Hello,

We run screening labs and need a benchtop robot that moves microplates between a storage rack and the instruments beside it, unattended overnight. We expect to sell about 120 a year. It is a premium product: reliability comes before price.

Plates follow ANSI/SLAS (127.76 x 85.48 x 14.35 mm). Most weigh up to 200 g and should move at full speed; the heaviest weigh 500 g and may go slower. The robot must fetch any plate at any time from a rack of at least a dozen. The rack lifts off by hand, goes back only one way round, and leaves room for two more. Some instruments take the plate lengthways, others crossways, so it must be able to change over.

At rest the station must fit a bench area of 1,000 x 600 mm and a height of 1,150 mm, and weigh no more than 50 kg. The left and rear need guarding. The right side stays open for an instrument whose plate centre lies 450 mm from the station's centre line, about 350 mm in front of the station's rear edge and 150 to 500 mm above the bench. Vertical moves should reach 450 mm/s.

If power fails, neither the moving parts nor the plate may drop. Someone caught under them must be freed by hand without power, and going down they may press with no more than 140 N. After a restart it must know its position without moving.

The supply is 100 to 240 V mains through an IEC C14 inlet. Our scheduler speaks CAN, and our stop pendant has two channels.

Regards,
Laboratory Automation

## Design

**What the brief asks of the arm**

The rack and the side instrument set the reach; the rack and the deck set the stroke. The moving parts come to about 7.2 kg by estimate (carriage and shoulder 3, upper arm 3, forearm 0.6, gripper 0.6), or 71 N. A 500 g plate makes it 76 N.

**1. A column with three vertical joints**

A gantry inside a 600 mm width ends 300 mm from the centre line, so it needs a 150 mm overhang to serve the instrument. A six-axis arm has several joints that fall without power. With vertical joints, only the lift needs a brake.

Two links of 210 mm and a plate carried 98 mm ahead of the wrist reach 518 mm. The lift travels 470 mm and puts a plate's underside 112 to 582 mm above the bench. The top shelf is at 560.5 mm.

**2. A lift that one person can free**

A ball screw of 10 mm lead would turn at 2,700 rpm for 450 mm/s, and is poor to lift by hand. A 5 mm pitch belt on 32 teeth moves 160 mm a turn.

- Speed: 900 rpm through 80:16 teeth is 180 rpm, or 480 mm/s.
- Force: 0.64 N m x 5 / 25.5 mm = 126 N, against 76 N.
- Brake: 1.2 N m x 5 / 25.5 mm = 235 N, three times the load. It loads the stage belt to 157 N of its 180 N.
- A handle behind the head opens the brake; the other hand lifts 71 N, or 76 N with the heaviest plate.

**3. A column that stays straight**

The stretched arm tilts the column with about 21 N m. The spine is a hollow aluminium extrusion, 40 x 60 mm, with the belt's return run inside. Its second moment is about 604,000 mm⁴. With the carriage at the top it turns 21,000 x 668 / (69,000 x 604,000) = 0.34 mrad, about 0.2 mm at the plate. One 20 mm profile rail with two blocks 147 mm apart guides the carriage.

**4. Heavy drives near the shoulder**

An elbow drive at the elbow would hang at least 0.84 kg (servo, gear, bearing) 210 mm out and add 1.7 N m to the shoulder bearing. I put it over the shoulder and run a belt through the upper arm. The wrist motor sits at mid-length.

- Shoulder: strain wave set, 80:1, rated 7.5 N m. Inertia with the arm straight is about 0.33 kg m², so 150°/s takes 0.12 s at rated torque, and a little more with the motor's own rotor. The 70 mm crossed roller bearing carries about 9 N m.
- Elbow: 50:1, rated 2.2 N m. That is 96 N in the 48-tooth belt; the 4 N m peak is 175 N.
- Wrist: a 10:1 gearhead and 2:1 belt give 0.6 N m. A second belt runs to the wrist, tensioned by an idler on its back.

Links and drums are 6061; shafts and hubs are 303 stainless.

**5. A grip that outlives the power**

The fingers open from 80 to 133 mm, so they take a plate by its length or its width. A 6 x 1 mm left- and right-hand screw drives both jaws. Its lead angle is about 3°, so it locks itself. At 12 N a finger and friction of 0.4, the pads carry 2 x 12 x 0.4 = 9.6 N against 4.9 N of plate. Each finger has two pads 32 mm apart, so the plate can't pivot on one point. A nest on the deck takes a plate either way round for changing the grip.

**6. A rack that clicks on**

Fifteen shelves at 31 mm pitch snap into one upright plate. Its foot drops over a locator with unequal corner radii, so it fits one way only, and three ball plungers hold it down with 27 N. The table has three locators on an arc.

**7. Cables through turning joints**

One cable carries power and bus from board to board. A chain takes the lift's stroke. At shoulder and elbow the cable twists inside a hose with a swivel end: 120° over 350 mm and 150° over 430 mm, both under the 360° a metre it allows. A slip ring lets the wrist turn endlessly. At rated load and full speed the axes give about 86 W together, so the 36 V, 275 W supply also covers losses, the brake's 9 W and 14 W of logic.

**Making 120 a year**

- Flat plates, gussets and fingers: laser-cut, then bent or drilled.
- Links, carriage, shoulder drum, jaws and blocks: milled.
- Elbow drum, hubs, shafts and nuts: turned.
- Covers of head, drives and gripper: printed in ABS, as 120 sets don't repay moulds.
- Shelves: injection moulded; 15 x 120 = 1,800 a year do repay one.
- Guards: routed from 6 mm polycarbonate.
- Bought: motors, brake, gears, bearings, rails, belts, pulleys, slip ring and supply.

**Assembly and service**

1. Bolt the deck frame, with its slot nuts already in the rails.
2. Dowel the spine to its foot plate and screw both to the frame.
3. Fit rail, idler, head plates, belts, motor, brake and carriage.
4. Wire the base box, close the column and slide the deck plates in from the sides.
5. Add the shoulder drive, upper arm and forearm.
6. Set the elbow and wrist drives on the arm; slotted holes let them slide to tension their belts.
7. Clamp the gripper on the wrist shaft, then fit nest, table, guards and rack.
8. Set the encoder zeros once and teach the places.

Pods and covers come off with screws, and each arm motor's board sits beside it; the lift's is on the column's back.

**Check against the brief**

| Target | Verdict |
|---|---|
| 1,000 x 600 x 1,150 mm | Met: about 910 x 521 x 1,050 mm |
| 50 kg | 45.4 kg by estimate; to be weighed |
| A dozen plates, two more racks | Met: 15 places, 45 with three racks |
| Rack off by hand, one way round | Met: 27 N besides its weight; turned round, its 8 mm corners foul the locator's 4 mm ones by over 1 mm |
| Plate lengthways or crossways | Met, by way of the nest |
| Instrument at 450 mm, 150 to 500 mm up | Met: 518 mm reach from a shoulder 354 mm ahead of the rear, 112 to 582 mm |
| 450 mm/s | Met on motor speed, 480 mm/s |
| 200 g at full speed, 500 g slower | Static grip met; moving grip to be tested |
| No drop without power | Met for the arm and 200 g plates: brake and self-locking screw. When the brake grips on the way down, it also has to stop the motor's rotor, which counts as about 2.5 kg at the belt. At (235 - 76) / (7.7 + 2.5) = 16 m/s², a 200 g plate needs 0.2 x (9.8 + 16) = 5.2 N of grip and has 9.6 N, but a 500 g plate needs 13 N, so it slips until it stops. With every plate that the host gives as over 200 g, the controller must therefore lower the lift at no more than 100 mm/s, which isn't in the model yet. The plate then slows at (9.6 - 4.9) / 0.5 = 9.4 m/s² and slips 100² / 2 x (1 / 9,400 - 1 / 16,000) = 0.2 mm, against more than 4 mm from 450 mm/s; to be tested |
| Freed by hand | Met: 76 N at most, plus friction |
| Press no more than 140 N | Set by current limit: 76 N of weight leaves the motor 64 N. The blow at 450 mm/s, 10.2 x 0.45² / 2 = 1.0 J, comes on top, so the lowering speed has still to be worked out from it; to be tested |
| No motion at restart | Met: absolute encoders on all axes |
| Guarded left and rear | Met: up to 1,045 mm, since at the top of the stroke the arm's pods reach 940 mm and its hose about 1,010 mm. Only the right wing stays low, at 806 mm, so that one hand reaches the brake's handle over it while the other lifts the arm |
| Mains, CAN, two-channel stop | Met: C14 inlet, 100 to 240 V supply, a CAN socket, and two relays in series for the stop |
| Premium cost level | Not costed |
| Unattended nights, reliability first | Not shown: the life of belts, gears, grip screw and cables must be worked out from the moves a night, which I have to ask of you |

Trade-offs, and what stays open:

- The front and right are open, so safety there rests on the stop and on a force limit that acts only on the way down. That isn't enough: protection at the open sides is missed. A laser scanner under the bench, where the instrument can't block its view, must watch both sides and cut the current of motors and brake when someone comes near, at a range set by the arm's stopping time, to be measured. It must let them on again by itself when the floor is clear, since the stop waits for its reset button and one passer-by would end the night's run. Its range, its mount under the bench and its circuit to the relays have still to be worked out.
- At the bottom of the stroke the fingers are 4.5 mm above the deck but lower than the nest's top face, so the host must stop higher over the nest.
- Fingers pass the shelves' locating nubs with 0.6 mm to spare and the nest's posts with 0.5 mm, so places must be taught carefully. Sag, moulding tolerance and a changed rack have to be added up against these gaps before release.
- The elbow cable uses 349 of its 360° a metre, and that only if the twist spreads evenly. A life test of this cable and of the shoulder's, at 343°, must show whether they need longer loops or smaller ranges.
- Within its joints' ranges the arm can swing a plate into the guards, as it can at the right wing, so the host must plan its paths round them.

The model below doesn't have the scanner, and I won't release it until that is put right.

design.py (build123d, millimetres) builds the pieces and their assembly, and ends with product, the parts list, where each made piece names the folder of its shop programs. Its other words: bodies: what moves as one, the first standing still; joins: how the copies of a body hold; joints: a tree, each at 0 in the pose drawn; stops: copies that meet at the end of a range; couples: gears, screws, belts and cables; cables: drawn only; order: each copy with the way it comes from, and how far; show: about six seconds of the product at work; slings: cloth or cord fast to two bodies; yearly: how many are made in a year; spec: the ratings, loads, sizes and flows of such a product; drives: what moves each axis; tools: tool points with their payload; unit: two parts of one bought reducer or screw; tolerances: datums, sizes and fits that matter, by piece. Part 1 of 7:

FILE: design.py
import math
from contextlib import contextmanager
from functools import cache

from build123d import *


# ---------------------------------------------------------------- axes and pose
COLUMN_Y = 342  # front of the column, from the deck's front edge
SHOULDER_OUT = 92  # shoulder axis ahead of the column
LINK = 210  # upper arm and forearm, axis to axis
TOOL_OUT, TOOL_DOWN = 98, 132  # microplate's underside from the top of the gripper, on the wrist axis
ARM_Z = 571  # underside of the upper arm above the bench
SHOULDER_POSE, ELBOW_POSE, WRIST_POSE = -70, 112, -33.5  # anticlockwise from straight ahead
LIFT_DOWN, LIFT_UP, SHOULDER_SWING, ELBOW_SWING = 290, 180, 120, 150
GRIP_LEAST, GRIP_MOST = 80, 133
PLATE_L, PLATE_W, PLATE_H, PLATE_SKIRT = 127.76, 85.48, 14.35, 7.62  # ANSI/SLAS 1, 2 and 3

# ---------------------------------------------------------------- screws
PITCH = {2: 0.4, 2.5: 0.45, 3: 0.5, 4: 0.7, 5: 0.8, 6: 1, 8: 1.25}
CLEAR = {2: 2.4, 2.5: 2.9, 3: 3.4, 4: 4.5, 5: 5.5, 6: 6.6, 8: 9}
COUNTERBORE = {2.5: 5, 3: 6, 4: 8, 5: 9.5, 6: 11, 8: 14}
CAP_HEAD = {2: (3.8, 1.5), 2.5: (4.5, 2), 3: (5.5, 2.5), 4: (7, 3), 5: (8.5, 4), 6: (10, 5), 8: (13, 6)}  # ISO 4762: head, key
BUTTON_HEAD = {3: (5.7, 2), 4: (7.6, 2.5), 5: (9.5, 3), 6: (10.5, 4), 8: (14, 5)}  # ISO 7380: head, key
WASHERS = {3: (3.2, 7, 0.5), 5: (5.3, 10, 1), 6: (6.4, 12, 1.6), 8: (8.4, 16, 1.6)}  # ISO 7089
SUNK_HEAD = 2.24  # ISO 10642: head over thread
LEAD_IN, SLIP, PRESS, BEARING_PRESS = 0.4, 0.02, 0.02, 0.01  # chamfer on seats and spigots; play of a spigot; what a dowel and a bearing are tight
PILOT_PLAY = 0.01  # of the spigots that centre a strain wave gear
DOWEL, DOWEL_L, STANDOFF_STUD = 4, 12, 6
BUSH_WALL, BUSH_BARB, BUSH_WINDOW = 1, 0.4, 16  # of the bushes where cables pass through plates; the window clears the barb of one
FLAT, FLAT_SIZE = 0.5, (7, 4.5)  # depth of every flat on a shaft; length and width of the milled ones
CLINCH_NUT, CLINCH_SHANK = (4.2, 6.3, 1.5), 1.4  # self-clinching M3: hole, body, height
STOP_D, STOP_BORE, STOP_H, STOP_SLEEVE = 16, 6.8, 8, (5.3, 7)  # an end stop of the arm is a polyurethane ring on a steel sleeve that an M5 screw clamps
WAVE_FITTED, WAVE_BITE = 1.2, 0.1  # room of a wave washer; how much taller it is drawn at each side
HOSE_D, GLAND_M, GLAND_FLATS, GLAND_THREAD, GLAND_HIGH, GLAND_LOW = 10, 16, 19, 6, 24, 10
TAPPING, TAPPING_L, TAPPING_PILOT = 2.9, 9.5, 2.3

# ---------------------------------------------------------------- deck
DECK_W, DECK_L, DECK_T, DECK_SEAM = 450, 590, 6, 0.6
END_CAP_T, END_CAP_PEG = 3, 8
SIDE_L, SIDE_Y = DECK_L - END_CAP_T, (DECK_L + END_CAP_T) / 2
RAIL_W, RAIL_H, RAIL_TOP, RAIL_CORE = 38.1, 76.2, 104, 6.8  # 15 series T-slot profile, slot 8
SLOT_LIP = 4.5
SLOT_HALF = [(4.1, 0), (4.1, SLOT_LIP), (8.5, SLOT_LIP), (8.5, 8.7), (5, 12.2)]  # across, depth
RAIL_VOID = [(15.5, 7), (9, 7), (4.5, 11.5)]
RAIL_X, RAIL_MID = (DECK_W - RAIL_W) / 2, RAIL_TOP - RAIL_H / 2
CROSS_L = DECK_W - 2 * RAIL_W
FRONT_CROSS_Y, MID_CROSS_Y, REAR_CROSS_Y = 22, 352, 525
DECK_TOP, FRONT_FACE_Y = RAIL_TOP + DECK_T, FRONT_CROSS_Y - RAIL_W / 2
DECK_SCREWS = [(s * RAIL_X, y, DECK_T) for s in (1, -1) for y in (47, REAR_CROSS_Y)]
FOOT_YS, FOOT_D, FOOT_H, FOOT_STUD_TOP = (FRONT_CROSS_Y, 578), 30, 11, 39.5
CORNER_BLOCK, CORNER_SINK = (44, 64, 15), 8.5
DOCK_L, DOCK_H, DOCK_T, DOCK_Y, DOCK_SINK = 72, 58, 21, 214, 12
DOCK_SCREWS = [(-21, RAIL_W / 2, DOCK_T), (21, RAIL_W / 2, DOCK_T), (0, -RAIL_W / 2, DOCK_T)]
DOCK_FACE_PITCH, DOCK_TOP_PITCH = 18, 62
ANGLE_LEG, ANGLE_W, ANGLE_T, ANGLE_HOLE = 38, 28, 4.5, 22
NEST_X, NEST_Y, NEST_AF, NEST_SIDE, NEST_T, NEST_PITCH = -135, 96, 142, 60, 6, 100
NEST_POST, NEST_POST_H, NEST_POST_PITCH, NEST_PLAY = 5, 2, 52, 0.4

# ---------------------------------------------------------------- docking table and hotel
TABLE_W, TABLE_FRONT, TABLE_GAP, TABLE_T = 476, 290, 1, 6
TABLE_UNDER = RAIL_TOP - TABLE_T
LEG_D, LEG_L = 30, 68
LEGS = [(s * (TABLE_W - LEG_D) / 2, LEG_D / 2 - TABLE_FRONT) for s in (1, -1)]
TAB, TAB_SIDE_Y, TAB_PITCH, TAB_HOLE_DROP, TAB_DOCK_DROP = (66, 58, 8), -163, 22, 18, 43
HOLDER, HOLDER_FLANGE, HOLDER_PITCH, HOLDER_SCREW_IN, HOLDER_POCKET, TABLE_NOTCH = (44, 20, 26), (96, 6.5), 80, 10, (36, 10, 8), (48, 15)
TABLE_CLAMP, TABLE_CLAMP_Y = (80, 20, 6), -11
LOCATOR, LOCATOR_PITCH, LOCATOR_SIDE_PITCH, LOCATOR_PLAY = (40, 68, 13), 40, 20, 0.2
LOCATOR_RS = (4, 8)  # its inner corners are rounder than its outer ones, so the hotel goes on one way only
# Three ball plungers of 9 N press on a 45 degree flank in the hotel's foot: they push it against the locator's other side, and hold it down with 27 N.
PLUNGER_D, PLUNGER_L, PLUNGER_Z, BALL_D, BALL_OUT = 6, 9, 6, 5, 1.5
POCKET_MOUTH, POCKET_LAND, POCKET_RELIEF = 2, 4, 1.5  # the foot bears only on a short land, so it can't wedge when it is lifted askew
HOTEL_ARC, HOTEL_STEP, HOTEL_ARC_Y = 482, 19, 272  # the three mounts lie on an arc
HOTEL_W, HOTEL_H, HOTEL_BACK = 120, 537, 49  # the spine's inner face behind the locator
HOTEL_PLATE, HOTEL_T = 8, 7.5  # the spine is faced from rolled plate to the thickness that the shelves' studs grip
HAND_SLOT, HAND_SLOT_Z = (66, 26), 511
HOTEL_FOOT, HOTEL_NECK, HOTEL_SCREW_PITCH = (90, 92, 14), (56, 24), 20
SHELVES, SHELF_PITCH, SHELF_FIRST = 15, 31, 19.5
SHELF_BACK_W, SHELF_FRONT_W, SHELF_L, SHELF_H, SHELF_RAMP, SHELF_TRAY, SHELF_WALL = 116, 98, 111, 30, 21, 3, 2.2
SHELF_LIP, SHELF_LIP_PITCH, SHELF_DRAFT = (14, 2.6, 3), 72, 1.5
SHELF_EAR, SHELF_NUB, SHELF_NUB_DRAFT, SHELF_PLAY = (20, 44), (2.7, 16, 1.9), 20, 0.4  # the nubs on its ears locate the plate sideways, and pass under the fingers
SHELF_RIB_W, SHELF_RIB_PITCH = 3, 104  # two ribs without draft bear on the spine
SHELF_SEAT_Y = (SHELF_RAMP + SHELF_L - SHELF_LIP[1] - 0.5) / 2  # the middle of the plate
STUD_D, STUD_PITCH, STUD_GAP, STUD_H, STUD_BARB, STUD_NOSE = 15, 80, 11.4, 6, 0.5, 2.7  # the barbs' sloping faces draw the shelf on to its ribs
STUD_RAMP, STUD_DRAW = 0.25, 0.075  # length of those faces, and how far they start inside the spine: they sit tight on 7.45 to 7.67

# ---------------------------------------------------------------- guards
GUARD_T, GUARD_BOTTOM, GUARD_TOP, GUARD_R = 6, 30, 1045, 12  # the arm's hose rises to about 1010
LOW_WING_TOP = 806  # a hand reaches the brake's handle over the right wing
GUARD_X = DECK_W / 2 + DOCK_T
FRONT_GUARD, SIDE_GUARD, WING = (-305, -8), (-2, 511), (516, 582)  # from y to y
REAR_GUARD_W, PLUG_WINDOW, PLUG_WINDOW_Z = 476, (80, 116), 180
CLIP, CLIP_H, CLIP_BITE, CLIP_ZS, CLIP_RIM, CLIP_BEVELS = 33, 20, 13, (125, 412, 715, 955), 6, (19, 10)  # the outer and the inner corner are bevelled
WING_CLIP_ZS = {1: CLIP_ZS[:-1], -1: CLIP_ZS}  # the low right wing ends under the highest clip
CLIP_SCREW_AT, CLIP_HOLE, CLIP_THREAD = -16, 5.5, 9  # a screw passes through each pane, and has play in it
TOP_CLAMP, TOP_CLAMP_CAP, TOP_CLAMP_PITCH = (80, 64, 18, 18), 5, 40  # top, bottom, height, thickness
GUARD_BLOCK, GUARD_BLOCK_PITCH, GUARD_BLOCK_HOLE_Z, GUARD_PLATE = (74, 46), 30, 30, (66, 36, 5)

# ---------------------------------------------------------------- column; y from its front, z from the top of its pedestal
PEDESTAL_Z, PEDESTAL_H, FOOT_PLATE_T, FOOT_PLATE_W, FOOT_PLATE_FRONT, FOOT_PLATE_REAR = 122, 11, 7, 140, -4, 248
FOOT_PLATE_SCREWS = [(s * 62, y - COLUMN_Y, -PEDESTAL_H) for s in (1, -1) for y in (MID_CROSS_Y, REAR_CROSS_Y)]
FOOT_PLATE_TOE_SCREW = (0, MID_CROSS_Y - COLUMN_Y, -PEDESTAL_H)
SPINE_W, SPINE_FRONT, SPINE_REAR, SPINE_H, SPINE_WALL = 40, 58, 118, 794, 10
SPINE_HOLLOW, SPINE_BULGE, SPINE_NOTCH_H = 19.2, (32, 10), 62
SPINE_PORTS, SPINE_DOWELS = [(s * 14.3, y) for s in (1, -1) for y in (76, 100)], [(15, 64, 0), (-15, 112, 0)]
GUIDE_W, GUIDE_H, GUIDE_L, GUIDE_PITCH, GUIDE_HOLES, GUIDE_SINK = 20, 17.5, 696, 60, 12, 8.5  # profile rail 20
GUIDE_SHOULDER = (3, 1.5)  # width and height of the milled edge that the rail is set against
BLOCK_W, BLOCK_H, BLOCK_L, BLOCK_GAP, BLOCK_HOLES = 44, 30, 53.2, 4.6, (32, 0)  # short blocks
STOP_BLOCK, STOP_BLOCK_SCREW_PITCH, STOP_BLOCK_SINK = (SPINE_W, 29, 12), 11, 16  # one at each end of the rail
BUFFER_D, BUFFER_H, BUFFER_STUD, BUFFER_PITCH, BUFFER_OUT = 12, 10, 8, 29, 23  # the blocks meet them about 3 past the lift's range, and stop before the arm meets the deck
GUIDE_Z = SPINE_H - STOP_BLOCK[2] - GUIDE_L / 2
GUIDE_ZS = [GUIDE_Z + GUIDE_PITCH * (k - (GUIDE_HOLES - 1) / 2) for k in range(GUIDE_HOLES)]
PULLEY_Y, IDLER_Z, LIFT_SPAN, LIFT_TEETH, LIFT_PULLEY_HALF = 48, 30, 810, 32, 9
FORK_FRONT, FORK_LOW, FORK_HIGH, FORK_GAP, FORK_THROAT, FORK_SLOT, FORK_STEP = -12, -14, 40, 19, 32, 4, (2, 11)  # about the idler's axis
FORK_SCREW_X, JACK_SCREW_L = 15, 16  # two set screws in the lower stop block push the fork down to 150 N a strand
FORK_SCREWS = [(s * FORK_SCREW_X, z) for s in (1, -1) for z in (18, 31)]
COVER_T, COVER_LINE = 1.5, [(19, 0), (26, 0), (38, 20), (59, 104), (59, 120)]
COVER_FRONT_H, COVER_REAR_H, COVER_SCREW_Y, COVER_SCREW_ZS, HEAD_SCREW_Z = 713, 783, 111, (139, 311, 483, 655), 774
REAR_T, REAR_FLANGE_Y, REAR_SCREW_X, REAR_SCREW_ZS = 2, 105, 13, (200, 580, 720)
REAR_HALF, REAR_Y = COVER_LINE[-1][0] - COVER_T, SPINE_REAR + REAR_T
CABLE_X, CABLE_HOLE, LOW_CABLE_Z, DRIVE_CABLE_ZS = -30, 12, 45, (395, 455)
STRIP_Z, STRIP_T, STRIP_H, STRIP_FOOT_W, STRIP_MID_W, STRIP_TOP_W, STRIP_REAR, STRIP_RIBS, STRIP_GROOVE = 3, 2, 575, 64, 42, 32, 81, 57, (2, 0.5)
STRIP_TAPE = (25, 565, 0.6)
DRIVE_Z, DRIVE_COVER_H, DRIVE_COVER_W, DRIVE_COVER_D, DRIVE_SCREW_PITCH = 422, 182, 84, 58, 130
SHUNT, SHUNT_BASE, SHUNT_PITCH, SHUNT_Z = (30, 30, 16), (46, 2), 38, 52  # above the lift's drive board
COVER_PIN_ALONG = 12
CHAIN_X, CHAIN_W, CHAIN_T, CHAIN_R, CHAIN_Y, CHAIN_LINK = -32, 11, 15, 25, 35, 23
CHAIN_BEND_Z, CHAIN_FOOT, CHAIN_TAB, CHAIN_SCREW_PITCH = 617, (SPINE_FRONT + 5, 32), (2.5, 12), 20  # a link is still straight at the upper buffers

# ---------------------------------------------------------------- base box, in the column's frame
GUSSET_T, GUSSET_H, GUSSET_TOE, GUSSET_SCREW_ZS, GUSSET_SCREW_YS = 3, 129, (246, 2), (25, 105), (140, 185, 230)
BOX_HALF, BOX_SIDE_T, HOOD_T = 45, 6, 1.5
BOX_LINE = [(244, -PEDESTAL_H), (244, 116), (205, 116), (157, 68), (127, 68)]  # y, z
BOX_VENTS = [(150, 70, 30), (148, 53, 20), (146, 38, 8), (204, 18, 24), (189, 16, 14), (174, 14, 6)]  # y, z, length
HOOD_SCREWS = [((244, 20), (0, 1, 0)), ((244, 100), (0, 1, 0)), ((225, 116), (0, 0, 1)), ((133, 68), (0, 0, 1))]
SUPPLY, SUPPLY_Y, SUPPLY_SCREWS, SUPPLY_EARTH = (40, 103, 62), 189, [(232, 52), (212, 50)], (-11, -17)
INLET_Z, INLET_CUT, INLET_PITCH, SOCKETS, SOCKET_M = 87, (47.5, 27.5), 40, [(-22, 16), (-22, 44)], 16  # IEC 60320 C14; M12 sockets
EARTH_SCREW, EARTH_STUD, EARTH_TAG_T, TOOTHED_WASHER = (-4, 215, 0), (-33, 66), 0.8, (4.3, 8, 0.5)
BOARD_T, POWER_BOARD, POWER_BOARD_HOLES, POWER_BOARD_AT = 1.6, (96, 58), (88, 50), (177, 31)
DRIVE_BOARD, DRIVE_BOARD_PITCH, BOARD_STANDOFF = (44, 50), 42, 5
DRIVE_PLUGS = {"in": (-17, 15), "out": (-17, -15), "motor": (17, -16), "brake": (18.2, -4.6), "encoder": (18.2, 5.6), "home": (18.2, 16.4), "tool": (9.6, 21.2)}
POWER_PLUGS = {"supply": (-28, -22), "lift": (-41, 6), "arm": (-41, -10), "stop": (38, 4), "host": (38, -14)}
LAMP_PLUGS = {"in": (0, 12), "out": (0, -12)}

# ---------------------------------------------------------------- head, about the top pulley's axis
HEAD_Z = IDLER_Z + LIFT_SPAN
HEAD_PLATE_T = 6
HEAD_PLATE_NOSE = [(-38, 38), (-38, 22), (-16, 13), (-16, -17), (10, -42), (10, -96), (70, -96)]
MOTOR_SIDE_TAIL, FAR_SIDE_TAIL = [(70, -51), (103, -45), (119.5, -24), (119.5, 4), (98, 26)], [(70, -50), (40, -37), (28, 23), (12, 31)]
HEAD_PLATE_SCREWS, HEAD_PLATE_DOWELS = [(y, z) for y in (15, 65) for z in (-88, -62)], [(16, -75), (64, -75)]
# The stage's belt, GT3 9 wide with 6.1 teeth in mesh, may pull 180 N; the motor's peak gives it 147 N and the brake 157 N.
LIFT_STAGE, LIFT_STAGE_BELT, LIFT_STAGE_DIP, LIFT_STAGE_X = (80, 16), 108, 7, 14.25
LIFT_SHAFT_D, LIFT_COLLAR_D = 10, 12.5
LIFT_KEY, MOTOR_KEY, MOTOR_KEY_Z = (3, 22, 1.8), (2, 14, 1.2), 11  # DIN 6885 A: width, length, depth in the shaft
LIFT_MOTOR_D, LIFT_MOTOR_L, LIFT_MOTOR_PCD, LIFT_MOTOR_SHAFT, LIFT_SPACER = 70, 34, 58, 8, 12  # one spacer stands between the belt's runs, and none comes within 12 of it
BRAKE_D, BRAKE_L, BRAKE_PCD = 56, 29, 48
RELEASE_Z, RELEASE_YOKE, RELEASE_PIN, RELEASE_BOSS, RELEASE_LUG, RELEASE_SWING = 17, (59, 65, 8), 4, 34.5, 31.5, 8  # the brake's hand release
RELEASE_ROD, RELEASE_STUD, RELEASE_KNOB, RELEASE_SLOT = (6, 30), 4.5, 16, 9  # its handle stands out of the back of the head
HEAD_WALL, HEAD_GAP, HEAD_REAR_LINE = 2.5, 0.5, [(59, 161), (52, 168), (0, 168)]
HEAD_CROWN, HEAD_CHIN = [(-51, 46), (20, 47), (123, 28)], [(-51, -145), (-26, -145), (68, -74), (123, -49)]
HEAD_FRONT_SCREW, HEAD_TIE_D = (-32, 30), 7
HEAD_VENTS, HEAD_VENT_PITCH, HEAD_VENT_H, HEAD_VENT_TOP, HEAD_VENT_Y = [(8, 70)] + [(0, 70)] * 9 + [(0, 65), (0, 47), (0, 31), (0, 15)], 10.6, 4.5, 26, -28

# ---------------------------------------------------------------- carriage; y from the rail blocks, z from its lower end
CARRIAGE_Y, CARRIAGE_Z = SPINE_FRONT - BLOCK_H, 492
CARRIAGE_T, CARRIAGE_H, RIB_W, RIB_D, RIB_H = 12, 232, 22, 24, 269
LEDGE_W, LEDGE_D, LEDGE_H, CARRIAGE_FILLET = 34, 64, 36.5, 5.5
BLOCK_ZS, BLOCK_SINK, BLOCK_SHOULDER, RIB_STEP = (45, 192), 5.5, (3, 4), (5, 260)  # the rib's top is stepped to pass the lift's wheel
BELT_CHANNEL, BELT_CLAMP_Z, BELT_CLAMP, BELT_CLAMP_HOLES = 17, 125, (44, 80, 7), (32, 20)  # eight teeth and four screws for each end of the belt
BELT_CLAMP_GAP = 0.5  # the plate stands clear of the carriage, so its screws squeeze the belt
CHAIN_ARM_SCREW, HOSE_CLIP, MID_CLIP, LOW_CLIP, HOSE_CLIP_TAB = (-8.7, 125), (-18, 250), (-7.5, 180), (-7.5, 8), 11  # y, z on the far side
# A steel arm carries the chain's end and a clip, which aims the cable between spine and chain; its front leg shuts the notch that the cable is laid into
CHAIN_ARM_T, CHAIN_ARM_LINE, CHAIN_END_Y = 2.5, [(-13, 58), (0, 58), (0, 104), (30, 104), (36, 93), (54, 93), (54, 151), (-13, 151)], 45
ARM_CLIP, ARM_CLIP_SLOPE, CARRIAGE_NOTCH, CARRIAGE_NOTCH_Z = (42, 100), 30, (8, 22), 72  # the notch's depth and height
NECK_L, NECK_SCREWS, NECK_DOWELS, NECK_SINK = 91, [(d, s * 10) for d in (63, 84) for s in (1, -1)], [(73.5, 10), (73.5, -10)], 12

# ---------------------------------------------------------------- strain wave stage of shoulder and elbow; z from the bearing toward the motor
DRUM_D, DRUM_STEP_D, DRUM_STEP_Z, DRUM_GAP, DRUM_RELIEF, DRUM_BORE = 74, 66, 27, 0.3, 47, 38
RING_ID, RING_OD, RING_W, RING_SPLIT, RING_IN_PCD, RING_OUT_PCD, RING_SINK = 20, 70, 12, 41.5, 28, 57, 3.3  # bolted crossed roller bearing
HUB_D, HUB_T, SPIGOT_L = 36, 8, 2.5
SPLINE_OD, SPLINE_W, SPLINE_PCD, SPLINE_PD, CUP_L = 50, 6, 44, 35.56, 18.5  # strain wave set 14
CUP_BOSS, CUP_BORE, CUP_PCD, CUP_FLOOR, CUP_WASHER_T, WAVE_HUB, WAVE_L = 23, 11, 17, 3, 1, 14.6, 10
SHOULDER_RATIO, ELBOW_RATIO = 80, 50
SPLINE_Z = RING_W + HUB_T + CUP_L
DRUM_H = SPLINE_Z + SPLINE_W / 2
MOTOR_PLATE_H, MOTOR_PLATE_WEB, MOTOR_PLATE_PCD, MOTOR_PLATE_ANGLES = 13, 4, 58, (60, 120, 240, 300)
MOTOR_Z = DRUM_H + MOTOR_PLATE_H
# The bearing's seal, the servo's shaft seal and three O-rings (bore, cord) close the grease room; the screws that open into it get sealant
BEARING_O_RING, SPLINE_O_RING, SERVO_O_RING, O_RING_ROOM, O_GROOVE_W = (44, 1.5), (51, 1), (28, 1.5), 0.75, 2.1  # O_RING_ROOM is a share of the cord
SERVO, SERVO_L, SERVO_HOLES, SERVO_PILOT, SERVO_SHAFT, SERVO_COLLAR = 42, 62, 31, 22, 6, 8  # 42 mm motor face

# ---------------------------------------------------------------- motor pod; x to its front, z from its mouth
POD_R, POD_NECK_R, POD_TAIL, POD_TAIL_R, POD_WALL, POD_EDGE = 41, 37, (-40, 19), 10, 2.4, 4
POD_H, POD_SLOPE, POD_NECK_H, POD_CHIN, POD_UNDERCUT, POD_UNDERCUT_R = 114, 9, 41, 10, (-114, -45), 107  # the tail is hollowed from below, about this centre
POD_PAD_D, POD_PAD_Z, POD_PAD_L, POD_HOLE = 30, 117, 7.5, 22.5
POD_VENT_ROWS, POD_VENT_PITCH, POD_VENT_H, POD_VENT_Z = 9, 7.7, 3, 46.5
POD_VENT_FRONT, POD_VENT_REAR, POD_VENT_SHORT = (-25, -21), (-43, -46), -30  # x of the lowest and the highest row; the highest stops short of the screw
POD_LAMPS, POD_TOP_SCREW, POD_CABLE_Z, POD_CABLE_HOLE = [(0, 95), (4, 77), (9, 60), (-12, 37)], (-42, 112), 47, 12
POST_X, POST_T, POST_W, POST_Z, POST_TOP, POST_FOOT, POST_SCREW_PITCH = -26, 7, 14, 27, 104, (48, 12), 24
POST_BOSS, POST_BOSS_H, POST_BOARD_Z, POST_TOP_PITCH = 7, 3, 77, 7
HOSE_PLATE_T, HOSE_PLATE_W, SHOULDER_STANDOFF, WRIST_STANDOFF = 5, 26, 15, 28

# ---------------------------------------------------------------- upper arm; x from the shoulder, z from its underside
UPPER_R, UPPER_END_R, UPPER_H, UPPER_FLOOR, UPPER_END_WALL, UPPER_SIDE_WALL, UPPER_BOSS = 38, 33, 36, 5, 4.5, 8, 1
LID_T, LID_SLOT = 4, 2.5
ELBOW_PLATE_END, WRIST_PLATE, CAP_START = 54, (57, 146), 149
ELBOW_PLATE_XS, WRIST_PLATE_XS, CAP_XS = (29, 47), (64, 139), (156, 184)
CAP_R, CAP_L, CAP_H, CAP_WALL, CAP_ROOF = 20, 32, 14, 3.5, 6
ARM_CABLE_D, ELBOW_PLATE_CABLE, WRIST_PLATE_CABLE, POD_LEAD_D = 10, (44.5, 0), 27, 8  # the cables stay between the belts' runs, and cross none
BUS_D, BUS_CLIP_X, BUS_CLIP_TAB, BUS_CLIP_STANDOFF = 5, 151, 9, 15
ARM_STOPS, ELBOW_SENSOR_X = [(45, 22), (45, -22), (136, 0)], 174
SENSOR_M, SENSOR_L, SENSOR_GAP = 5, 12, 0.6
ELBOW_RING, ELBOW_RING_SPLIT, ELBOW_LIP, CLAMP_RING, CLAMP_PCD = (25, 41, 8), 32.8, 1.5, (37, 56, 2.5), 47  # crossed roller bearing
CLAMP_SQUEEZE = 0.3  # the outer rings at elbow and wrist stand this proud of their seats, so their clamps always bear on them
ELBOW_TEETH, ELBOW_BELT_Z, WRIST_TEETH, WRIST_BELT_Z, WRIST_BELT = 48, 18.5, (16, 32), 30, 97
GEARHEAD_D, GEARHEAD_L, GEARHEAD_PCD, WRIST_MOTOR_L, GEARHEAD_SHAFT_L, GEARHEAD_RATIO = 36, 34, 28, 48, 21, 10

# ---------------------------------------------------------------- forearm; x from the elbow, z from its underside
FORE_R, FORE_END_R, FORE_H, FORE_WALL, FORE_ROOF, FORE_GAP, FORE_LID_T, FORE_RIM = 27, 24, 31, 3.5, 3, 4, 2, 1.5
FORE_BOSSES, FORE_BOSS_D, FORE_BELT_Z, FORE_BAY_X = [(30, -5.5), (110, 8), (166, -3.5)], 7, 10, 50
# The forearm's belt is 6 longer than its centres need, so it goes on slack; half a turn of the idler's bush takes up 3.4 of it.
FORE_BELT_TEETH, FORE_IDLER_X, ECCENTRIC, ECCENTRIC_COLLAR_D, IDLER_BOSS_D = 174, 66, 3.5, 14.5, 12
IDLER_D, IDLER_FLANGE_D, IDLER_LIP = 24, 27, (19, 0.5)  # the arm's belts lie flat, so every pulley and this idler have a flange under them
HUB_FLANGE_D, HUB_FLANGE_T, HUB_RECESS, HUB_PCD, HUB_SHOULDER_D, HUB_BORE, HUB_SEAT_Z = 44, 6.5, 3, 36, 29, 13, 24
HUB_RING_Z = HUB_RECESS + FORE_GAP + ELBOW_LIP
HUB_KEY, HUB_END_D = (4, 8, 2.5), 24  # DIN 6885 A; the nut passes over the pulley's seat
ELBOW_NUT_D, WRIST_NUT_D, NUT_T, NUT_PITCH, NUT_SLOT, NUT_RELIEF = 32, 26, 4, 0.75, (4, 1.5), (1.2, 1.3)  # slotted nuts clamp the inner rings at elbow and wrist
JACK_D, JACK_COLLAR_D = 8, 10.5
WRIST_RING, WRIST_RING_SPLIT, WRIST_RING_Z = (20, 36, 8), 27.2, 18  # crossed roller bearing
WRIST_CLAMP_BORE, WRIST_CLAMP_PCD, WRIST_CLAMP_SINK = 31, 41.4, 2.7
WRIST_D, WRIST_COLLAR_D, WRIST_LIP_Z, WRIST_TOP, WRIST_DROP, WRIST_GAP = 17, 23.5, 16, 30, 15, 2
TOOL_D, PINCH_Y, PINCH_SLIT, PINCH_NOTCH = 15, -8.7, 2.2, 4.2  # the gripper is clamped on the shaft's end against a shoulder, and its bolt lies in a notch
SLIP_RING_D, SLIP_RING_L, SLIP_RING_FLANGE, SLIP_ROTOR_D, SLIP_ROTOR_L, WRIST_BORE, WRIST_BORE_Z = 12.4, 18, 18, 5, 6.5, 13.5, 12
WRIST_LEAD_BORE, ROTOR_BUSH_L = 10, 4  # the slip ring's plug passes the bore, and a slit rubber bush drives its rotor
DOME_D, DOME_H, DOME_ROOM, DOME_ROOF, DOME_EDGE, DOME_SCREW_R, DOME_SINK, LAMP_BOARD_D = 44, 18, 31, 6, 1, 18.3, 2.5, 40

# ---------------------------------------------------------------- gripper; -y to the plate, z from its top
GRIP_NECK, GRIP_WAIST, GRIP_HIP, GRIP_LEDGE, GRIP_SKIRT, GRIP_APRON = (37, -24), (46, -47), (60, -66), -69, -95, (33, -103)
GRIP_HALF_D, GRIP_BULGE, GRIP_WALL, GRIP_EDGE = 21, 4.5, 2.4, 3
GRIP_VENTS, GRIP_VENT_PITCH, GRIP_VENT_Z, GRIP_TOP_SCREW, GRIP_LOW_SCREW = 6, 7.5, -18, (0, -8), (-3, -77)
FRAME_BACK, FRAME_FRONT, FRAME_W = 17.5, 13, 56
FRAME_TOP, FRAME_TOP_Z, FRAME_TOP_Y = (32, 10), -8, -14
FRAME_SHELF, FRAME_SHELF_Z, FRAME_SHELF_Y = (26, 3), -69.5, -22
FRAME_BEAM, FRAME_BEAM_Z, FRAME_BEAM_Y, FRAME_BOARD_Z, BOARD_SPACER = (102, 9), -81.5, 1, -40, 3
MINI_W, MINI_H, MINI_L, MINI_PITCH, MINI_Y, MINI_BLOCK, MINI_HOLES = 9, 6.5, 114, 20, 7.5, (28.9, 20, 10), (10, 15)  # profile rail 9
MINI_Z, MINI_SINK = FRAME_BEAM_Z - FRAME_BEAM[1] / 2, 3.5
LEAD_D, LEAD, LEAD_Y, LEAD_Z, LEAD_NUT = 6, 1, -10.5, -86, (9, 8)
MITRE_MODULE, MITRE_TEETH, MITRE_BACK, MITRE_HUB, MITRE_FACE, MITRE_SCREW_Z = 0.6, 24, 14, 11, 3, 11.7
GRIP_MOTOR_D, GRIP_MOTOR_L, GRIP_MOTOR_PITCH, GRIP_MOTOR_PILOT, GRIP_MOTOR_SHAFT = 22, 50, 17, 10, 4
END_T, END_SCREW_YS = 5, (4.5, 13.5)
END_LINE = [(-17, -93), (-4, -93), (-4, -85.5), (17.5, -85.5), (17.5, -73), (-17, -73)]
JAW_X, JAW_YS, JAW_T, JAW_END, JAW_LUG = 39.5, (-16.5, 18), 5, (10, 8), (8, 12, 16)
GRIP_OPEN, GRIP_SHUT = (GRIP_MOST - PLATE_L) / 2, (GRIP_LEAST - PLATE_L) / 2
JAW_IN = -JAW_X - GRIP_SHUT  # the jaws meet when shut
JAW_LUG_X = FRAME_BEAM[0] / 2 - GRIP_OPEN - JAW_X - JAW_LUG[0] / 2  # it meets the end plate when open
JAW_Z = MINI_Z - MINI_BLOCK[2]
# Each finger has two pads of 50 Shore A, one on each side of the plate's middle, and toes in by what it springs open: both pads bear, and 12 N a finger holds twice the payload.
FINGER_T, FINGER_SCREW_YS, FINGER_TOE = 5, (-8, 8), 0.25
PAD, PAD_PITCH, PAD_Z, PAD_SQUEEZE = (10, 5, 3), 32, -126.5, 0.2
FINGER_LINE = [(14, -96), (-28, -96), (-56, -122), (-121, -122), (-121, -129.5), (-53, -129.5), (-25, -104), (14, -104)]
FINGER_HOLE_D, FINGER_HOLE_YS, FINGER_HOLE_Z = 3, (-112, -84), -125.75
FINGER_X = PLATE_L / 2 + PAD[2] - PAD_SQUEEZE

# Toothed belts by pitch: back outside the pitch line, land inside it, tooth depth, tooth width at root and tip.
BELT_FORM = {3: (0.8, 0.38, 1.15, 2, 1), 5: (1.14, 0.57, 2.06, 3.2, 1.8)}
# Ball bearings: bore, outside, width, outside of the inner ring.
BEARINGS = {"684": (4, 9, 4, 5.6), "688": (8, 16, 5, 10.6), "6800": (10, 19, 5, 12.9), "63801": (12, 21, 7, 14.8)}

UP, DOWN, RIGHT, LEFT, REAR, FRONT = (0, 0, 1), (0, 0, -1), (1, 0, 0), (-1, 0, 0), (0, 1, 0), (0, -1, 0)
STANDS, HANGS = (Align.CENTER, Align.CENTER, Align.MIN), (Align.CENTER, Align.CENTER, Align.MAX)


# ================================================================ features that many pieces share
def facing(out, points):
    """A place at each point, with its z along out."""
    return [Plane(p, z_dir=out).location for p in points]


def circle_of(diameter, count, z, start=0):
    return polar(diameter, [start + k * 360 / count for k in range(count)], z)


def polar(diameter, angles, z):
    return [(diameter / 2 * math.cos(math.radians(a)), diameter / 2 * math.sin(math.radians(a)), z) for a in angles]


def grid(pitch_x, pitch_y, z, x=0, y=0):
    return [(x + i * pitch_x / 2, y + j * pitch_y / 2, z) for i in ((1, -1) if pitch_x else (0,)) for j in ((1, -1) if pitch_y else (0,))]


def lifted(points, out, by):
    return [tuple(Vector(p) + Vector(out) * by) for p in points]


def drilled(out, points, diameter, depth):
    with Locations(*facing(out, points)):
        Cylinder(diameter / 2, depth, align=HANGS, mode=Mode.SUBTRACT)


def tapped(out, points, size, depth):
    """A blind thread, with the tap drill three pitches deeper."""
    drilled(out, points, size, depth)
    drilled(out, points, round(size - PITCH[size], 1), depth + 3 * PITCH[size])


def counterbored(out, points, size, depth, sink):
    drilled(out, points, CLEAR[size], depth)
    drilled(out, points, COUNTERBORE[size], sink)


def coned(out, points, mouth, throat):
    with Locations(*facing(out, points)):
        Cone(throat / 2, mouth / 2, (mouth - throat) / 2, align=HANGS, mode=Mode.SUBTRACT)


def countersunk(out, points, size, depth):
    drilled(out, points, CLEAR[size], depth)
    coned(out, points, SUNK_HEAD * size, CLEAR[size])


def seat(out, points, diameter, depth):
    """A bored or reamed seat with its lead-in."""
    drilled(out, points, diameter, depth)
    coned(out, points, diameter + 2 * LEAD_IN, diameter)


def boss(out, points, diameter, height):
    with Locations(*facing(out, points)):
        Cylinder(diameter / 2, height, align=STANDS)


def flats(diameter, zs):
    """Seats for set screws, milled on the +x side of a shaft."""
    with BuildSketch(Plane.YZ.offset(diameter / 2 - FLAT)) as seats, Locations(*[(0, z) for z in zs]):
        SlotOverall(*FLAT_SIZE, rotation=90)
    extrude(seats.sketch, amount=FLAT, mode=Mode.SUBTRACT)


def key_place(diameter, key, z):
    """The floor of a keyway on the +x side of a shaft, with x along the shaft."""
    return Plane((diameter / 2 - key[2], 0, z), x_dir=UP, z_dir=RIGHT)


def key_top(diameter, key):
    return diameter / 2 - key[2] + key[0]


def key_seat(diameter, key, z):
    with BuildSketch(key_place(diameter, key, z)) as slot:
        SlotOverall(key[1], key[0])
    extrude(slot.sketch, amount=key[0], mode=Mode.SUBTRACT)


def long_flat(diameter, start, end):
    """The flat of a bought shaft, on its +x side."""
    with Locations((diameter - FLAT, 0, (start + end) / 2)):
        Box(diameter, diameter, abs(end - start), mode=Mode.SUBTRACT)


def turned(profile):
    """Revolves (diameter, z) corners about z."""
    with BuildSketch(Plane.XZ) as section:
        outline([(d / 2, z) for d, z in profile])
    revolve(section.sketch, axis=Axis.Z)


def outline(corners, mode=Mode.ADD):
    """A polygon through corners that may run either way round."""
    area = sum(a[0] * b[1] - b[0] * a[1] for a, b in zip(corners, [*corners[1:], corners[0]]))
    Polygon(*(corners if area > 0 else corners[::-1]), align=None, mode=mode)


def mirrored(half):
    return [*half, *[(-x, y) for x, y in half[::-1]]]


def inset(line, depth):
    """The line moved to its left, with mitred corners."""
    ways = [(Vector(*b) - Vector(*a)).normalized() for a, b in zip(line, line[1:])]
    lefts = [Vector(-w.Y, w.X) for w in (ways[0], *ways, ways[-1])]
    moves = [(a + b) * (depth / (1 + a.dot(b))) for a, b in zip(lefts, lefts[1:])]
    return [(p[0] + m.X, p[1] + m.Y) for p, m in zip(line, moves)]


def folded(plane, line, thickness):
    """Section of a sheet that lies to the left of the line, bent at a radius of one thickness."""
    inner = inset(line, thickness)
    with BuildSketch(plane) as section:
        outline([*line, *inner[::-1]])
        for before, corner, after, twin in zip(line, line[1:], line[2:], inner[1:]):
            left = (Vector(corner) - Vector(before)).cross(Vector(after) - Vector(corner)).Z > 0
            for point, radius in zip((corner, twin) if left else (twin, corner), (2 * thickness, thickness)):
                fillet(section.vertices().sort_by_distance(point)[0], radius)
    return section.sketch


def link_plan(z, root_r, end_r):
    """Outline of a link: two round ends and their tangents."""
    lean = (root_r - end_r) / LINK
    (ax, ay), (bx, by) = [(x + r * lean, r * math.sqrt(1 - lean**2)) for x, r in ((0, root_r), (LINK, end_r))]
    with BuildSketch(Plane.XY.offset(z)) as plan:
        with BuildLine():
            Line((ax, -ay), (bx, -by))
            ThreePointArc((bx, -by), (LINK + end_r, 0), (bx, by))
            Line((bx, by), (ax, ay))
            ThreePointArc((ax, ay), (-root_r, 0), (ax, -ay))
        make_face()
    return plan.sketch


def slab(length, width, height, radius):
    with BuildSketch() as plan:
        RectangleRounded(length, width, radius)
    extrude(plan.sketch, amount=height)


def other_hand(shape, about=Plane.YZ):
    with BuildPart() as twin:
        add(mirror(shape, about, mode=Mode.PRIVATE))
    return twin.part


# ================================================================ standard parts
def socket(key, z, depth):
    with BuildSketch(Plane.XY.offset(z)) as hexagon:
        RegularPolygon(key / 2, 6, major_radius=False)
    extrude(hexagon.sketch, amount=-depth, mode=Mode.SUBTRACT)


def shank(size, length):
    tip = min(0.12 * size, 0.6)
    return [(0, -length), (size - 2 * tip, -length), (size, tip - length)]


@cache
def make_cap_screw(size, length):
    head, key = CAP_HEAD[size]
    with BuildPart() as screw:
        turned([*shank(size, length), (size, 0), (head, 0), (head, 0.9 * size), (0.9 * head, size), (0, size)])
        socket(key, size, 0.55 * size)
    return screw.part


@cache
def make_button_screw(size, length):
    head, key = BUTTON_HEAD[size]
    height = 0.55 * size
    with BuildPart() as screw:
        with BuildSketch(Plane.XZ):
            with BuildLine():
                Polyline(*[(d / 2, z) for d, z in [(1.25 * key, height), (0, height), *shank(size, length), (size, 0), (head, 0), (head, 0.15 * height)]])
                RadiusArc((head / 2, 0.15 * height), (0.625 * key, height), -0.55 * head)
            make_face()
        revolve(axis=Axis.Z)
        socket(key, height, 0.6 * height)
    return screw.part


@cache
def make_sunk_screw(size, length):
    with BuildPart() as screw:
        turned([*shank(size, length), (size, (1 - SUNK_HEAD) * size / 2), (SUNK_HEAD * size, 0), (0, 0)])
        socket(BUTTON_HEAD[size][1], 0, 0.44 * size)
    return screw.part


@cache
def make_set_screw(size, length):
    with BuildPart() as screw:
        turned([*shank(size, length), (size, 0), (0, 0)])
        socket(size / 2, 0, 0.5 * size)
    return screw.part


@cache
def make_tapping_screw():
    with BuildPart() as screw:
        turned([(0, -TAPPING_L), (0.6, -TAPPING_L), (TAPPING, 2.3 - TAPPING_L), (TAPPING, 0), (5.5, 0), (5.5, 1.4), (3.6, 2.4), (0, 2.4)])
        with Locations((0, 0, 2.4)), PolarLocations(0, 2, angular_range=180):
            Box(3, 0.7, 1.3, align=HANGS, mode=Mode.SUBTRACT)
    return screw.part


@cache
def make_dowel():
    with BuildPart() as pin:
        Cylinder(DOWEL / 2, DOWEL_L, align=STANDS)
        chamfer(pin.edges().filter_by(GeomType.CIRCLE), LEAD_IN)
    return pin.part


@cache
def make_ring(bore, outside, width):
    with BuildPart() as ring:
        Cylinder(outside / 2, width, align=STANDS)
        Hole(bore / 2)
    return ring.part


def make_inner_ring(name):
    bore, _, width, split = BEARINGS[name]
    return make_ring(bore, split, width)


def make_outer_ring(name):
    _, outside, width, split = BEARINGS[name]
    return make_ring(split + 0.4, outside, width)


@cache
def make_nut(size, flats, height):
    with BuildPart() as nut:
        with BuildSketch():
            RegularPolygon(flats / 2, 6, major_radius=False)
            Circle(size / 2, mode=Mode.SUBTRACT)
        extrude(amount=height)
    return nut.part


@cache
def make_clinch_nut():
    shank, outside, height = CLINCH_NUT
    with BuildPart() as nut:
        turned([(3, -CLINCH_SHANK), (shank, -CLINCH_SHANK), (shank, 0), (outside, 0), (outside, height), (3, height)])
    return nut.part


def standoff_thread(length):
    return min(length - 0.5, 9)


@cache
def make_standoff(length):
    with BuildPart() as standoff:
        add(make_nut(3, 5.5, length))
        boss(UP, [(0, 0, -STANDOFF_STUD)], 3, STANDOFF_STUD + length - standoff_thread(length))
    return standoff.part


@cache
def make_wave_washer(bore, outside, thickness, turns, waves):
    """Flat wire, wound crest to crest; its end turns stand WAVE_BITE into what they press."""
    rise, steps = (WAVE_FITTED + 2 * WAVE_BITE - thickness) / turns, round(12 * waves)

    def rim(diameter, side, turn):
        low, high = max(0, rise * (turn - 0.5) + 0.55 * thickness), min(rise * turns, rise * (turn + 0.5) - 0.55 * thickness)
        z = low + (high - low) * math.sin(math.pi * waves * turn) ** 2 + side * thickness - WAVE_BITE
        return Vector(polar(diameter, [360 * turn], z)[0])

    with BuildPart() as washer:
        rims = [Edge.make_spline([rim(d, side, k / steps) for k in range(turns * steps + 1)]) for d, side in ((bore, 0), (outside, 0), (outside, 1), (bore, 1))]
        ends = [Face(Wire.make_polygon([edge @ end for edge in rims])) for end in (0, 1)]
        add(Solid(Shell([*ends, *[Face.make_surface_from_curves(a, b) for a, b in zip(rims, [*rims[1:], rims[0]])]])).fix())
    return washer.part


@cache
def make_o_ring(bore, cord):
    with BuildPart() as ring:
        Torus((bore + cord) / 2, cord / 2)
    return ring.part


@cache
def make_key(width, length, _):
    with BuildPart() as key:
        with BuildSketch():
            SlotOverall(length, width)
        extrude(amount=width)
    return key.part


@cache
def make_buffer_pad():
    with BuildPart() as pad:
        with Locations((0, 0, 1)):
            Cylinder(BUFFER_D / 2, BUFFER_H - 1, align=STANDS)
        fillet(pad.edges().sort_by(Axis.Z)[-1], 1)
    return pad.part


@cache
def make_buffer_stud():
    with BuildPart() as stud:
        turned([*shank(4, BUFFER_STUD), (4, 0), (BUFFER_D, 0), (BUFFER_D, 1), (0, 1)])
    return stud.part


@cache
def make_head_tie():
    with BuildPart() as tie:
        Cylinder(HEAD_TIE_D / 2, SPINE_W)
        for side, out in ((1, UP), (-1, DOWN)):
            drilled(out, [(0, 0, side * SPINE_W / 2)], 3, 10)
    return tie.part


@cache
def make_slot_nut():
    with BuildPart() as nut:
        with BuildSketch(Plane.YZ):
            outline(mirrored([(4.35, -6.4), (6.75, -4), (6.75, 0), (3.9, 0), (3.9, 1.2)]))
        extrude(amount=9, both=True)
        Hole(3)
    return nut.part


def gland_cap(z, height):
    return [(1.1 * GLAND_FLATS, z), (1.1 * GLAND_FLATS, 0.76 * height), (0.8 * GLAND_FLATS, height), (HOSE_D + 0.1, height)]


@cache
def make_gland(height):
    with BuildPart() as gland:
        add(make_nut(GLAND_M - 1, GLAND_FLATS, 3.5))
        turned([(HOSE_D + 0.1, -GLAND_THREAD), (GLAND_M, -GLAND_THREAD), (GLAND_M, 4.5), *gland_cap(4.5, height)])
    return gland.part


def swivel_neck(play):
    """The neck of a swivel's sleeve, with the bead that keeps it in the body."""
    neck, bead = HOSE_D + 2.4 + 2 * play, HOSE_D + 4.4 + 2 * play
    return [(neck, 0.2 - play), (neck, 1.2 - play), (bead, 1.2 - play), (bead, 2.7 + play), (neck, 2.7 + play), (neck, 4.55 - play)]


@cache
def make_swivel_body():
    with BuildPart() as body:
        add(make_nut(GLAND_M - 1, GLAND_FLATS, 3.5))
        turned([(HOSE_D + 0.6, 0.15), (HOSE_D + 0.6, -GLAND_THREAD), (GLAND_M, -GLAND_THREAD), (GLAND_M, 4.5), *swivel_neck(0.05)[::-1]])
    return body.part


@cache
def make_swivel_sleeve(height):
    """It grips the hose, and turns freely in the body."""
    with BuildPart() as sleeve:
        turned([(HOSE_D + 0.1, 0.2), *swivel_neck(0), *gland_cap(4.55, height)])
    return sleeve.part


@cache
def make_cable_bush(bore, length, barbed=True):
    outside, catch = bore + 2 * BUSH_WALL - 0.2, -length - 0.2
    end = [(outside, catch), (outside + 0.2 + 2 * BUSH_BARB, catch), (outside - 0.6, catch - 1.5), (bore, catch - 1.5)] if barbed else [(outside, -length), (bore, -length)]
    with BuildPart() as bush:
        turned([(bore, 0.8), (outside + 1.7, 0.8), (outside + 1.7, 0), (outside, 0), *end])
    return bush.part


@cache
def make_home_sensor():
    with BuildPart() as sensor:
        Cylinder(SENSOR_M / 2, SENSOR_L, align=HANGS)
    return sensor.part


@cache
def make_foot_pad():
    with BuildPart() as pad:
        Cylinder(FOOT_D / 2, FOOT_H, align=STANDS)
        fillet(pad.edges().sort_by(Axis.Z)[-1], 5)
        drilled(UP, [(0, 0, FOOT_H)], 6, 6)
    return pad.part


@cache
def make_foot_stud():
    with BuildPart() as stud:
        with Locations((0, 0, FOOT_H)):
            add(make_nut(5, 8, 3))
        boss(UP, [(0, 0, FOOT_H - 6)], 6, FOOT_STUD_TOP - FOOT_H + 6)
    return stud.part


@cache
def make_angle_bracket():
    with BuildPart() as bracket:
        with BuildSketch():
            outline([(0, 0), (ANGLE_LEG, 0), (ANGLE_LEG, ANGLE_T), (2 * ANGLE_T, ANGLE_T), (ANGLE_T, 2 * ANGLE_T), (ANGLE_T, ANGLE_LEG), (0, ANGLE_LEG)])
        extrude(amount=ANGLE_W / 2, both=True)
        drilled(REAR, [(ANGLE_HOLE, ANGLE_T, 0)], CLEAR[6], ANGLE_T)
        drilled(RIGHT, [(ANGLE_T, ANGLE_HOLE, 0)], CLEAR[6], ANGLE_T)
    return bracket.part


def guide_half(width, height, play=0):
    """Half the section of a profile rail, with its ball tracks."""
    return [(width / 2 + play, 0), (width / 2 + play, 0.35 * height), (0.38 * width + play, 0.5 * height), (0.38 * width + play, 0.62 * height),
            (width / 2 + play, 0.77 * height), (width / 2 + play, height + play)]

@cache
def make_guide_rail(width, height, length, pitch, holes, size, sink):
    with BuildPart() as rail:
        with BuildSketch(Plane.YZ):
            outline(mirrored(guide_half(width, height)))
        extrude(amount=length / 2, both=True)
        counterbored(UP, [(pitch * (k - (holes - 1) / 2), 0, height) for k in range(holes)], size, height, sink)
    return rail.part


@cache
def make_guide_block(rail_w, rail_h, length, width, height, gap, along, across, size, depth):
    with BuildPart() as block:
        with BuildSketch(Plane.YZ):
            outline(mirrored([(width / 2, gap), (width / 2, height)]))
            outline(mirrored(guide_half(rail_w, rail_h, 0.04)), Mode.SUBTRACT)
        extrude(amount=length / 2, both=True)
        drilled(UP, grid(along, across, height), size, depth)
    return block.part


# ================================================================ belts and pulleys
def pitch_r(teeth, pitch):
    return teeth * pitch / (2 * math.pi)


def centres(first, second, belt, pitch):
    """Distance between two pulleys under a belt of so many teeth."""
    step, span = pitch_r(first - second, pitch), belt * pitch / 2
    for _ in range(30):
        lean = math.asin(step / span)
        span = (pitch * (belt - (first + second) / 2) / 2 - step * lean) / math.cos(lean)
    return span


def legs_round(wheels):
    """For each wheel: itself, the angle at which the belt leaves it, the straight run, the next wheel."""
    pairs = list(zip(wheels, [*wheels[1:], wheels[0]]))
    runs = [math.sqrt(math.dist(a[:2], b[:2]) ** 2 - (a[2] - b[2]) ** 2) for a, b in pairs]
    angles = [math.atan2(b[1] - a[1], b[0] - a[0]) + math.atan2(run, a[2] - b[2]) for (a, b), run in zip(pairs, runs)]
    return [(a, angle, run, b, (angle - later) * b[2] % (2 * math.pi * abs(b[2]))) for (a, b), run, angle, later in zip(pairs, runs, angles, [*angles[1:], angles[0]])]


@cache
def legs_of(loop):
    """A loop is the teeth of both pulleys and of the belt, and the pitch; on fixed centres also these, and x and diameter of an idler on the belt's back."""
    first, second, belt, pitch, *idled = loop
    r1, r2 = pitch_r(first, pitch), pitch_r(second, pitch)
    if not idled:
        return legs_round([(0, 0, r1), (centres(*loop), 0, r2)])
    (span, x, diameter), y = idled, 0
    for _ in range(50):
        legs = legs_round([(0, 0, r1), (x, y, -diameter / 2 - BELT_FORM[pitch][0]), (span, 0, r2)])
        y += sum(run + wrap for _, _, run, _, wrap in legs) - belt * pitch
    return legs


def on_belt(loop, along, out):
    """The point so far along the loop, clockwise from the top of the first pulley, and so far outside the pitch line."""
    for (x, y, r), angle, run, wheel, wrap in legs_of(loop):
        if along < run + wrap + 1e-9:
            if along > run:
                (x, y, r), angle, along = wheel, angle - (along - run) / wheel[2], 0
            return x + (r + out) * math.cos(angle) + along * math.sin(angle), y + (r + out) * math.sin(angle) - along * math.cos(angle)
        along -= run + wrap


def grooves_under(loop, shift=0):
    """Angle of a groove of each pulley, when the belt has run on by shift teeth."""
    (first, second, _, pitch, *_), legs = loop, legs_of(loop)[:-1]
    along = sum(run + wrap for _, _, run, _, wrap in legs) - legs[-1][4]
    return math.degrees(legs[0][1]) + (0.5 - shift) * 360 / first, math.degrees(legs[-1][1]) + (along / pitch - 0.5 - shift) * 360 / second


def shift_for(loop, turn):
    """How far the belt has run on when its second pulley stands at turn."""
    return (grooves_under(loop)[1] - turn) * loop[1] / 360 % 1


def meshed(loop, toward=(0, 180), shift=0):
    """Places of both pulleys in the belt's frame, each turned so that a groove, and its set screw, lies near toward."""
    turns = [g + round((t - g) * n / 360) * 360 / n for g, t, n in zip(grooves_under(loop, shift), toward, loop)]
    return Rot(0, 0, turns[0]), Pos(legs_of(loop)[-1][0][:2]) * Rot(0, 0, turns[1])


@cache
def make_belt(loop, width, shift=0):
    belt, pitch = loop[2:4]
    back, land, depth, root, tip = BELT_FORM[pitch]
    tooth = [(-root / 2, -land), (-tip / 2, -land - depth), (tip / 2, -land - depth), (root / 2, -land)]
    with BuildPart() as band:
        with BuildLine() as outside:
            along = 0
            for _, _, run, _, wrap in legs_of(loop):
                start, *bend = [on_belt(loop, (along + step + 1e-7) % (belt * pitch), back) for step in (0, run, run + wrap / 2, run + wrap)]
                Line(start, bend[0])
                ThreePointArc(*bend)
                along += run + wrap
        teeth = Wire.make_polygon([on_belt(loop, ((k + 0.5 + shift) * pitch + u) % (belt * pitch), h) for k in range(belt) for u, h in tooth])
        extrude(Pos(0, 0, -width / 2) * Face(outside.wire(), [teeth]), amount=width, dir=UP)
    return band.part


def toothed(teeth, pitch, face, flanges=(UP, DOWN)):
    """The rim of a pulley, centred on z = 0, with a groove on +x."""
    _, land, depth, root, tip = BELT_FORM[pitch]
    r = pitch_r(teeth, pitch)
    groove = [(-root / 2 - 0.1, land + 0.02), (-tip / 2 - 0.1, land + depth + 0.1), (tip / 2 + 0.1, land + depth + 0.1), (root / 2 + 0.1, land + 0.02)]
    corners = [((r - h) * math.cos((k * pitch + u) / r), (r - h) * math.sin((k * pitch + u) / r)) for k in range(teeth) for u, h in groove]
    extrude(Face(Wire.make_polygon([(x, y, -face / 2) for x, y in corners])), amount=face, dir=UP)
    for out in flanges:
        boss(out, [Vector(out) * face / 2], round(2 * r + pitch), 1)


def keyway(bore, key):
    """Through a hub, on its +x side."""
    Box(key_top(bore, key) + 0.2, key[0], 40, align=(Align.MIN, Align.CENTER, Align.CENTER), mode=Mode.SUBTRACT)


@cache
def make_lift_pulley():
    with BuildPart() as pulley:
        toothed(LIFT_TEETH, 5, 16)
        Hole(LIFT_SHAFT_D / 2)
        keyway(LIFT_SHAFT_D, LIFT_KEY)
    return pulley.part


@cache
def make_lift_idler():
    with BuildPart() as pulley:
        toothed(LIFT_TEETH, 5, 16)
        Hole(7)
        drilled(UP, [(0, 0, 9)], BEARINGS["688"][1] - BEARING_PRESS, BEARINGS["688"][2])
        drilled(DOWN, [(0, 0, -9)], BEARINGS["688"][1] - BEARING_PRESS, BEARINGS["688"][2])
    return pulley.part


@cache
def make_lift_wheel(turn):
    """The large pulley of the reduction; its keyway stands turn degrees from +x."""
    with BuildPart() as pulley:
        toothed(LIFT_STAGE[0], 3, 10.5, flanges=())
        boss(UP, [(0, 0, 0)], LIFT_COLLAR_D, SPINE_W / 2 - LIFT_STAGE_X)
        with PolarLocations(22, 6):
            Hole(6.5)
        Hole(LIFT_SHAFT_D / 2)
        with Locations(Rot(0, 0, turn)):
            keyway(LIFT_SHAFT_D, LIFT_KEY)
    return pulley.part


@cache
def make_pinion_pulley(teeth, face, bore, key=None):
    with BuildPart() as pulley:
        toothed(teeth, 3, face)
        boss(UP, [(0, 0, face / 2 + 1)], bore + 8, 6.5)
        Hole(bore / 2)
        drilled(RIGHT, [(bore / 2 + 4, 0, face / 2 + 4.5)], 3, bore / 2 + 4)
        if key:
            keyway(bore, key)
    return pulley.part


@cache
def make_arm_pulley(teeth, face, bore, collar=(), recess=(), key=None):
    """A collar or a recess under it is a diameter and a length."""
    with BuildPart() as pulley:
        toothed(teeth, 3, face)
        if collar:
            boss(DOWN, [(0, 0, -face / 2 - 1)], *collar)
        if recess:
            drilled(DOWN, [(0, 0, -face / 2 - 1)], *recess)
        Hole(bore / 2)
        drilled(RIGHT, [(pitch_r(teeth, 3), 0, 0)], 4, pitch_r(teeth, 3))
        if key:
            keyway(bore, key)
    return pulley.part


ELBOW_PULLEY_HUB = UPPER_H + LID_T - ELBOW_BELT_Z


@cache
def make_elbow_drive_pulley():
    with BuildPart() as pulley:
        toothed(ELBOW_TEETH, 3, 10)
        boss(UP, [(0, 0, 0)], HUB_D, ELBOW_PULLEY_HUB)
        boss(UP, [(0, 0, ELBOW_PULLEY_HUB)], RING_ID - PILOT_PLAY, SPIGOT_L)
        Hole(7)
        counterbored(DOWN, circle_of(RING_IN_PCD, 6, -6), 3, 30, 2.5)
    return pulley.part


BELT_CLAMP_SPOTS = [(s * BELT_CLAMP_HOLES[0] / 2, (k - 1.5) * BELT_CLAMP_HOLES[1], 0) for s in (1, -1) for k in range(4)]


@cache
def make_belt_clamp():
    _, _, depth, root, tip = BELT_FORM[5]
    with BuildPart() as clamp:
        Box(*BELT_CLAMP, align=STANDS)
        with BuildSketch(Plane.YZ), GridLocations(5, 0, BELT_CLAMP[1] // 5, 1):
            outline(mirrored([(root / 2 + 0.1, 0), (tip / 2 + 0.1, depth + 0.1)]))
        extrude(amount=BELT_CHANNEL / 2, both=True, mode=Mode.SUBTRACT)
        drilled(DOWN, BELT_CLAMP_SPOTS, 4, BELT_CLAMP[2])
    return clamp.part


# ================================================================ motors, gears and electrical units
@cache
def make_joint_bearing_outer():
    with BuildPart() as ring:
        add(make_ring(RING_SPLIT + 0.2, RING_OD - PILOT_PLAY, RING_W))
        counterbored(DOWN, circle_of(RING_OUT_PCD, 6, 0), 3, RING_W, RING_SINK)
    return ring.part


@cache
def make_joint_bearing_inner():
    with BuildPart() as ring:
        add(make_ring(RING_ID, RING_SPLIT - 0.2, RING_W))
        drilled(DOWN, circle_of(RING_IN_PCD, 6, 0), 3, RING_W)
    return ring.part


@cache
def make_circular_spline():
    with BuildPart() as ring:
        add(make_ring(SPLINE_PD + 0.1, SPLINE_OD - PILOT_PLAY, SPLINE_W))
        chamfer(ring.edges().filter_by(GeomType.CIRCLE).group_by(SortBy.RADIUS)[-1], LEAD_IN)
        drilled(DOWN, circle_of(SPLINE_PCD, 6, 0, 30), CLEAR[3], SPLINE_W)
    return ring.part
